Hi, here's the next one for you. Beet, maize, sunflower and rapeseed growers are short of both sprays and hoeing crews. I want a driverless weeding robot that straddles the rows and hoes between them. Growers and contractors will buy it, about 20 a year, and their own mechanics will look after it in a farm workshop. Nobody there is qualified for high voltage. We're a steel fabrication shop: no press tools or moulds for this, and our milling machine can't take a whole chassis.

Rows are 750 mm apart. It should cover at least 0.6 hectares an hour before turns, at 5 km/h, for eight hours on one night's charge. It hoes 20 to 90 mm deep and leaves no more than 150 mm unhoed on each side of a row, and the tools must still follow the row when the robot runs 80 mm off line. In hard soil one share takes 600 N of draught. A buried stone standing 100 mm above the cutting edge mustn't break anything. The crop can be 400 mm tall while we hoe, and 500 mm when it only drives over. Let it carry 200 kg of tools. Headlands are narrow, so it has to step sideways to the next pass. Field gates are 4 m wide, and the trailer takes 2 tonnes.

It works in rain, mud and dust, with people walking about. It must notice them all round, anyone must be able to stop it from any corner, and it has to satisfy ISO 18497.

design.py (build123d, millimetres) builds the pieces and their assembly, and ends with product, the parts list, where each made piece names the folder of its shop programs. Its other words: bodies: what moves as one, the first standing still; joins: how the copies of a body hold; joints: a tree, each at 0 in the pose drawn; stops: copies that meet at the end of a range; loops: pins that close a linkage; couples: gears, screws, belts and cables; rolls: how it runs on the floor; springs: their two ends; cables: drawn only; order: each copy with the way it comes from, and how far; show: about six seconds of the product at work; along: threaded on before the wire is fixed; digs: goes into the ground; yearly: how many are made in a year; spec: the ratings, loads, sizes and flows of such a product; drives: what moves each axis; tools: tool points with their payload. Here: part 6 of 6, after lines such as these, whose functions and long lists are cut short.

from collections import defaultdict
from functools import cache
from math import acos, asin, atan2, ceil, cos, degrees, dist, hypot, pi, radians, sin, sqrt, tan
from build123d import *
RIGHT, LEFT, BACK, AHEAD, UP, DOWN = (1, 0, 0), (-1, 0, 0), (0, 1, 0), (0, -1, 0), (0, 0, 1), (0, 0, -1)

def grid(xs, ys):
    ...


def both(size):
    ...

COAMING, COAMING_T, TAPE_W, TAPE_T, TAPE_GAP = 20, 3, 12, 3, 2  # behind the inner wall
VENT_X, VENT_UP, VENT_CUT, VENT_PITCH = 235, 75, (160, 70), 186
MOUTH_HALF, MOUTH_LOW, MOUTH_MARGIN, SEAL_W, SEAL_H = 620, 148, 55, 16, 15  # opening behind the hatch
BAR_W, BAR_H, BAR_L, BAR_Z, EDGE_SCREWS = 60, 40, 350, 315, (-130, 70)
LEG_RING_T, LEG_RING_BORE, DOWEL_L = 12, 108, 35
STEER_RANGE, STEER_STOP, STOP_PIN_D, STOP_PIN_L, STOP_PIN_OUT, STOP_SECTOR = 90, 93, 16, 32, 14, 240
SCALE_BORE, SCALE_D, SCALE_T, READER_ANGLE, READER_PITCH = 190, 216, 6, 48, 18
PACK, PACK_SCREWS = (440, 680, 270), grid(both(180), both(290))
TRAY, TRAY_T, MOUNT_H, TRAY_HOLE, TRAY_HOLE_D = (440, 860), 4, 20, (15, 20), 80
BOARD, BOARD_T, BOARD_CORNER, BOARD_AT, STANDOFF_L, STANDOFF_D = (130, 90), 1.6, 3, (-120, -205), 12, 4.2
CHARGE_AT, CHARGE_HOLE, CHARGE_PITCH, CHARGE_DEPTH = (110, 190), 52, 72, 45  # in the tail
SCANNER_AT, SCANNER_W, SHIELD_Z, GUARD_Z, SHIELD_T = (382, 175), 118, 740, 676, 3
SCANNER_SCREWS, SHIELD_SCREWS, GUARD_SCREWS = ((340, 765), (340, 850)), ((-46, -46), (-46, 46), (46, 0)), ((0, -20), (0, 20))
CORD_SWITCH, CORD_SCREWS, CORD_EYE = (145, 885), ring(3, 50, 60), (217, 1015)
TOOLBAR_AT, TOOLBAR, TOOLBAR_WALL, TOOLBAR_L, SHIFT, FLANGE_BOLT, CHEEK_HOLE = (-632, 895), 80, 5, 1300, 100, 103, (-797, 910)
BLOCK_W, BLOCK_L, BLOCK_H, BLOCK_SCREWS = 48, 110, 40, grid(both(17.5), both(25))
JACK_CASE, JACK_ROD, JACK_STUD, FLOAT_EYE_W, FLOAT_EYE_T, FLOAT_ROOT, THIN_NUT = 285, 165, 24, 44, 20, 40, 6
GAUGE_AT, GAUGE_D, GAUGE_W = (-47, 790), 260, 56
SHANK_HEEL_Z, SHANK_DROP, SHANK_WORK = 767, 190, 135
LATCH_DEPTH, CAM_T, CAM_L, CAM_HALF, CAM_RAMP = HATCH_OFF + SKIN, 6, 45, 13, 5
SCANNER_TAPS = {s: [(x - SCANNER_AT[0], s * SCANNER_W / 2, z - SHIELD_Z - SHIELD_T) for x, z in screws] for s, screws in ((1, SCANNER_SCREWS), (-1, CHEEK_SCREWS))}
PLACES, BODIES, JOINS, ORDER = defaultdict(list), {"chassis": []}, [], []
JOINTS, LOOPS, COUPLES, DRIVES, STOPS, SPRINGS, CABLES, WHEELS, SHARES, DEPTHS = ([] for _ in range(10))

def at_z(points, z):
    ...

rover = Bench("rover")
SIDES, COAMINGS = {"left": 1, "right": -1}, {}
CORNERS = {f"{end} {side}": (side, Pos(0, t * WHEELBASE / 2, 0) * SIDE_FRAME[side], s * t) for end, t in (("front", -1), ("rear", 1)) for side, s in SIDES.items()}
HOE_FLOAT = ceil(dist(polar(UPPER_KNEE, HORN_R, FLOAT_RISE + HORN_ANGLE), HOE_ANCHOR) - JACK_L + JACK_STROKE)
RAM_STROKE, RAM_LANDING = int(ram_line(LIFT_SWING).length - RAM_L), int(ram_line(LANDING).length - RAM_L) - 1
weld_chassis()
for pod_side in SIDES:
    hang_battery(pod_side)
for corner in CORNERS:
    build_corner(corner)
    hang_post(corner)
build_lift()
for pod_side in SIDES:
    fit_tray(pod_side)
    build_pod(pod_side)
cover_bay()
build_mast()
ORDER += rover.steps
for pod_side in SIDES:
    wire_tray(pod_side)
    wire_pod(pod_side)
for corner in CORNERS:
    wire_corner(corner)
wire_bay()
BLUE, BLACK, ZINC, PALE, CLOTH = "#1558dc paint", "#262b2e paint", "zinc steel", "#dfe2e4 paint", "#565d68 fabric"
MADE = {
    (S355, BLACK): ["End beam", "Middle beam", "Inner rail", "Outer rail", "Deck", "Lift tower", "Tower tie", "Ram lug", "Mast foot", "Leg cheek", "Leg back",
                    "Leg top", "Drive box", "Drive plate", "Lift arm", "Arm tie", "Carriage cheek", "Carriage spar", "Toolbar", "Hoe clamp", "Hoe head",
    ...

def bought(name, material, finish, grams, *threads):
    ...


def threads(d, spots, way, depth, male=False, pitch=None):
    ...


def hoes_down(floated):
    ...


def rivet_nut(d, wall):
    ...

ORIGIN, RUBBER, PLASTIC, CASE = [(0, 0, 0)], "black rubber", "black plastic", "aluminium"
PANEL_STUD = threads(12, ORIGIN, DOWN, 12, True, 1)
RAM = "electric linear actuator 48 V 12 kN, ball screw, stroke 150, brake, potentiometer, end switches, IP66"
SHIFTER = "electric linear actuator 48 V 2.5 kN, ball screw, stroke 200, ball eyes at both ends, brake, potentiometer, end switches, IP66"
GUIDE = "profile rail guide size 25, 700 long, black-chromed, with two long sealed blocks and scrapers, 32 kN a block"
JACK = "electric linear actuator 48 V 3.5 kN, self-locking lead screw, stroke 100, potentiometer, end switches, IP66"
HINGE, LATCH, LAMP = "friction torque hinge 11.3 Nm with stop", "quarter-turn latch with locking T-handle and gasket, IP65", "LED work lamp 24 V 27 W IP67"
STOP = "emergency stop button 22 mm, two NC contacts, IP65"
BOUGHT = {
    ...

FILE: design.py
    "Encoder head": bought("absolute encoder read head 24 V", "PBT", PLASTIC, 25, threads(4, grid(both(READER_PITCH / 2), (0,)), DOWN, 11)),
    "Safety edge": bought("pressure-sensitive safety edge on its rail, 8k2, 350 long", "rubber EPDM", "#8d9298 rubber", 300, threads(6, [(0, 0, x) for x in EDGE_SCREWS], RIGHT, 13)),
    "Battery": bought("LiFePO4 battery 51.2 V 314 Ah with BMS protection, shunt, thermistors, internal fuse, sealed leads and a CAN and enable socket, IP67",
                      "steel", "#5a6068 paint", 118000, threads(8, at_z(PACK_SCREWS, 0), UP, 18)),
    "Rubber mount": bought("anti-vibration mount 25 x 20, M6", "steel", RUBBER, 25, threads(6, ORIGIN, DOWN, 9, True), threads(6, [(0, 0, MOUNT_H)], DOWN, 9)),
    "Wheel drive": bought("motor controller 48 V 100 A, CAN, safe torque off, brake output", CASE, CASE, 1300),
    "Steering drive": bought("servo driver 48 V 25 A, CAN, safe torque off, brake output", CASE, CASE, 450),
    "Actuator driver": bought("four-channel motor driver 48 V 20 A, CAN, safe torque off, brake output", CASE, CASE, 1100),
    "Router": bought("cellular router with Ethernet switch and RTK receiver, 24 V 10 W", CASE, PLASTIC, 400),
    "Distributor": bought("fused busbar distributor 200 A", "PA6", PLASTIC, 600),
    "Contactor": bought("DC contactor 200 A with mirror contact, coil 24 V", "PA6", PLASTIC, 430),
    "Precharge relay": bought("precharge relay 80 V 10 A with 22 ohm 50 W resistor, coil 24 V", CASE, CASE, 200),
    "Battery plug": bought("keyed, touch-proof two-pole battery plug and socket 80 V 250 A", "PC", "#8d9298 plastic", 400),
    "Main fuse": bought("fuse holder with 200 A 80 V fuse", "PA6", PLASTIC, 200),
    "Branch fuses": bought("two-way fuse holder with 20 A and 63 A fuses, 80 V", "PA6", PLASTIC, 150),
    "Isolator": bought("battery isolator switch 250 A", "PA6", "red plastic", 300),
    "Converter": bought("DC-DC converter 48 V to 24 V 400 W with ORing diodes and a fused tie terminal", CASE, CASE, 900),
    "Vision computer": bought("fanless GPU computer 24 V 60 W with inertial unit", CASE, "#30343a paint", 2200),
    "Safety controller": bought("two-channel safety controller with bus link, 24 V 8 W", "PC", "yellow plastic", 550),
    "Radio receiver": bought("remote control receiver with radio stop, 24 V 3 W", "PC", PLASTIC, 350),
    "Charge socket": bought("DC charging socket 80 V 80 A with contacts for pilot, CAN and 24 V, and cap, IP67", "PA6", PLASTIC, 180,
                            threads(4, grid(both(CHARGE_PITCH / 2), (0,)), UP, 9)),
    "Tool camera": bought("camera with ring light, 24 V 8 W IP67", CASE, PLASTIC, 300),
    "Mast camera": bought("row camera 24 V 4 W IP67", CASE, CASE, 120),
    "Lidar": bought("safety-rated 3D lidar with two safety outputs, 24 V 22 W IP69K", CASE, CASE, 700),
    "Scanner": bought("outdoor safety laser scanner 24 V 7 W IP65", CASE, PLASTIC, 1200,
                      *[threads(6, spots, (0, -s, 0), 12) for s, spots in SCANNER_TAPS.items()],
                      threads(5, at_z(SHIELD_SCREWS, 0) + at_z(GUARD_SCREWS, GUARD_Z - SHIELD_Z), UP, 10)),
    "Cord switch": bought("rope-pull emergency stop switch, two NC contacts, IP67", "zinc", "#1d2f66 paint", 400, threads(5, at_z(CORD_SCREWS, 0), UP, 10)),
    "Cord eye": bought("eye bolt M6 x 14", "stainless steel", "steel", 18, threads(6, ORIGIN, DOWN, 14, True)),
    "Head window": bought("smoked polycarbonate pane 72 x 28 x 2", "PC", PLASTIC, 5),
    "Work lamp": bought(LAMP, CASE, PLASTIC, 480, threads(8, ORIGIN, UP, 12)),
    "Lamp lens": bought(LAMP, "PC", "#c9ccd0 plastic", 30),
    "Signal tower": bought("LED signal tower 24 V 4 W, three tiers and buzzer, IP65", "PC", "#e8e2c8 plastic", 200, PANEL_STUD),
    "Satellite antenna": bought("GNSS antenna IP67", "ASA", "#555b66 plastic", 350, PANEL_STUD),
    "Roof antenna": bought("combined cellular and GNSS antenna with two leads, IP67", "ASA", "#555b66 plastic", 400, PANEL_STUD),
    "Whip antenna": bought("whip antenna for the radio stop", "ASA", PLASTIC, 60, PANEL_STUD),
    "Panel nut": bought("panel nut M12 x 1", "steel", ZINC, 6, threads(12, ORIGIN, UP, 6, pitch=1)),
    "Fan": bought("twin fan 24 V 6 W with finger guards", "PBT", PLASTIC, 180),
    "Vent grille": bought("louvred grille with filter mat, IP54", "ABS", "#cfd1cf plastic", 150, threads(4, grid(both(VENT_PITCH / 2), (0,)), UP, 9)),
    "Stop button": bought(STOP, "PA6", "red plastic", 40, threads(22, ORIGIN, DOWN, 16, True, 1.5)),
    "Stop collar": bought("emergency stop legend ring 60", "PC", "yellow plastic", 3),
    "Stop contacts": bought("switch block for a 22 mm stop button, two NC contacts, 24 V", "PA6", PLASTIC, 45, threads(22, ORIGIN, UP, 16, pitch=1.5)),
    "Hinge base": bought(HINGE, "stainless steel", BLUE, 120),
    "Hinge leaf": bought(HINGE, "stainless steel", BLUE, 80),
    "Latch body": bought(LATCH, "zinc", PLASTIC, 40, threads(22, ORIGIN, DOWN, LATCH_DEPTH - 0.2, True, 1.5)),
    "Latch handle": bought(LATCH, "zinc", PLASTIC, 70, threads(5, [(0, 0, 0.2 - LATCH_DEPTH - CAM_T)], UP, 15)),
    "Latch nut": bought("latch nut M22 x 1.5", "steel", ZINC, 10, threads(22, ORIGIN, UP, 5, pitch=1.5)),
    "Latch cam": bought("latch cam 45 with lead-in, square 8", "steel", ZINC, 48),
    **{f"{hand} hatch seal": bought(f"hollow door seal profile {SEAL_W} x {SEAL_H}, joined to a frame", "rubber EPDM", RUBBER, 300) for hand in ("Left", "Right")},
    **{name: bought(f"cable {name.lower()}, hole x wall", "rubber EPDM", RUBBER, 5) for name in PLACES if name.startswith("Grommet")},
    "Wall seal": bought(f"self-adhesive closed-cell EPDM foam tape {TAPE_W} x {TAPE_T}", "foam", RUBBER, 12),
    "Blind grommet": bought("blind grommet 25 for a wall of 10", "rubber EPDM", RUBBER, 6),
    "Deck entry": bought("cable entry grommet 25 for a wall of 10, two cables", "rubber EPDM", RUBBER, 6),
    "Lidar entry": bought("cable entry grommet 25 for a wall of 10, one cable", "rubber EPDM", RUBBER, 6),
    "Head entry": bought("cable entry grommet 25 for a wall of 3, three cables", "rubber EPDM", RUBBER, 4),
    "Left wall entry": bought("cable entry grommet 40, six cables", "rubber EPDM", RUBBER, 8),
    "Right wall entry": bought("cable entry grommet 40, one cable", "rubber EPDM", RUBBER, 8),
    **{name: rivet_nut(*map(int, name.rpartition("M")[2].split("x"))) for name in PLACES if name.startswith("Rivet nut")},
    "Tine spring": bought("tension spring with two swivel eyes, wire 10, 65 across, 28 coils, free length 345 inside the eyes, 21.9 N/mm, initial tension 500 N",
                          "spring steel", BLACK, 3450),
    "Hoe actuator": bought(JACK, CASE, "#3a3f44 paint", 2800),
    "Hoe rod": bought(JACK, "stainless steel", "chrome", 400, threads(12, ORIGIN, UP, JACK_STUD, True)),
    "Guide rail": bought(GUIDE, "steel", "blackened steel", 2250),
    "Guide block": bought(GUIDE, "steel", "blackened steel", 690, threads(6, [(x, BLOCK_H, z) for x, z in BLOCK_SCREWS], AHEAD, 8)),
    "Lift actuator": bought(RAM, CASE, "#3a3f44 paint", 7400),
    "Lift rod": bought(RAM, "stainless steel", "chrome", 2100),
    "Shift actuator": bought(SHIFTER, CASE, "#3a3f44 paint", 4000),
    "Shift rod": bought(SHIFTER, "stainless steel", "chrome", 900),
    "Eye ball": bought(SHIFTER, "stainless steel", "steel", 55),
    "Pivot bush": bought("PTFE-lined wrapped flanged bush 20 x 23 x 21.5, bronze-backed", "bronze", "bronze", 20),
    "Arm bush": bought("PTFE-lined wrapped flanged bush 25 x 28 x 21.5, bronze-backed", "bronze", "bronze", 24),
    "Gauge wheel": bought("gauge wheel 260 x 56 on sealed ball bearings, bore 16", "PA6", "#5a4030 rubber", 2200),
    "Dowel": {"bought": f"ISO2338 10x{DOWEL_L}"},
    "Steering stop": {"bought": f"ISO2338 {STOP_PIN_D}x{STOP_PIN_L}"},
    "E-clip": {"bought": "DIN6799 12"},
    "Standoff": {"bought": f"STANDOFF M3x{STANDOFF_L}"},
}
# Steel screws are 8.8, and go in with thread locker unless a lock nut or a jam nut holds them; only the carriage's two lock bolts go in dry
STANDARDS = {"Cap screw": "ISO4762", "Button screw": "ISO7380", "Hex bolt": "ISO4017", "Lock nut": "ISO7040", "Thin nut": "ISO4035", "Washer": "ISO7089", "Rivet": "RIVET"}

product = {
    "name": "Autonomous weeding rover",
    "yearly": 20,
    "pieces": {
        **{name: {"folder": name.lower().replace(" ", "_"), "material": material, "finish": finish} for (material, finish), names in MADE.items() for name in names},
        **BOUGHT,
        **{name: {"bought": f"{STANDARDS[kind]} {size}", "finish": ZINC} for name in PLACES for kind, _, size in [name.rpartition(" ")] if kind in STANDARDS},
    },
    "bodies": BODIES,
    "joins": JOINS,
    "joints": JOINTS,
    "loops": LOOPS,
    "couples": COUPLES,
    "stops": STOPS,
    "springs": SPRINGS,
    "drives": DRIVES,
    # Rails, in each pod:
    #   48 V, 200 A: battery > battery plug > 200 A fuse > isolator > two contactors in series > distributor, on 35 mm2 (d 12).
    #       The precharge relay and its resistor bridge the second contactor (d 4): the first closes, the drives charge at 2.4 A, then the second closes.
    #       Isolator > branch fuses (d 12), ahead of the contactors: 20 A to the converter (d 6), 63 A through the charge contactor to the socket (d 9).
    #   24 V, 16 A: converter > controller board (d 7), computer or actuator driver, router or radio, safety controller (d 6).
    #       The two converters are tied, plus through their diodes and 0 V by its own return (d 7 each), so that either pack keeps both pods'
    #       controls and contactor coils alive.
    # Each battery's BMS: CAN, enable and alarm contact to its pod's safety controller (violet, d 6). It reports the charge from its shunt, the cells'
    #   voltages and temperatures, and the currents that it allows. The rover heads home when the lower pack is at 20 %, and stops on an alarm before the
    #   BMS opens; with a full or cold pack the drives don't regenerate, and the brakes stop it.
    # Each wheel motor: wheel drive, 89 A peak (d 14 in, d 14 out); its brake and encoder on that drive's output and input (d 7).
    # Each steering motor: steering drive, 13 A peak (d 9 in and out); brake and encoder (d 5) and the ring's read head (d 4) on that drive.
    # Lift, shift and both hoe actuators: the four channels of the actuator driver (d 9 in), each with potentiometer and end switches, the first two
    #   with a brake (d 8). A hoe actuator takes 5 A.
    # Safety controller: two stop buttons, cord switch and two edges (d 5), scanner (d 6), radio stop (d 5); the mast lidar's safety outputs on the left
    #   (d 5), the rear lidar's, with its 24 V, on the right (d 7). It feeds the coils of the three contactors and the precharge relay and reads their
    #   mirror contacts (d 5), and the drives' torque-off line, which runs with the CAN bus (violet, d 6). The two pods' controllers are linked (d 6).
    #   The lidars guard the whole width ahead and behind, and the scanners the flanks. The rear one also bars the lift and the hoes while anyone is near.
    #   The charge socket is dead until its pilot (d 6) reports a plug; that closes the charge contactor and bars the drives. The same lead gives the
    #   charger the BMS's limits, and brings the charger's 24 V to the controller and the coil when both packs are flat.
    # Controller board: work lamp (d 5) and fan (d 4); the signal tower's three tiers and buzzer on the left (d 6), the mast lamp on the right (d 5).
    # Computer: mast lidar (d 7) and three cameras (d 5), powered by their leads.
    # Red cables and their black returns are single cores; each other cable holds all the cores of its unit.
    # Router: the mast's satellite antenna, and the roof's satellite and cellular leads (d 4). Radio: the whip (d 4). The blue cord pulls the cord switch.
    "cables": CABLES,
    "order": ORDER,
    "rolls": {"along": AHEAD, "wheels": WHEELS},
    "tools": [{"on": "Toolbar-1", "at": [0, *TOOLBAR_AT], "payload_kg": 200}],
    "digs": SHARES,
    "show": [
        {"move": {**hoes_down(0), **{name: SHANK_WORK for name in DEPTHS}}, "seconds": 1},
        {"move": {"lift": RAM_LANDING}, "seconds": 0.9},
        {"move": {"lift": RAM_STROKE, **hoes_down(HOE_FLOAT)}, "seconds": 0.3},
        *[{"move": {"roll": way, "side shift": shift, **{f"{side} hoe gauge wheel": round(degrees(2 * way / GAUGE_D)) for side in SIDES}}, "seconds": 1.2}
          for way, shift in ((900, 80), (1800, -80))],
        {"move": {"lift": RAM_LANDING, "side shift": 0, **hoes_down(0)}, "seconds": 0.3},
        {"move": {"lift": 0}, "seconds": 1},
        {"move": {f"{name} steering": 33 * e for name, (_, _, e) in CORNERS.items()}, "seconds": 1},
    ],
    "spec": {"grams": 1500000, "volts": 48, "run_hours": 8,
             "loads": [{"on": "Share-1", "newtons": 600, "way": BACK}]},  # one share's draught in hard soil
}
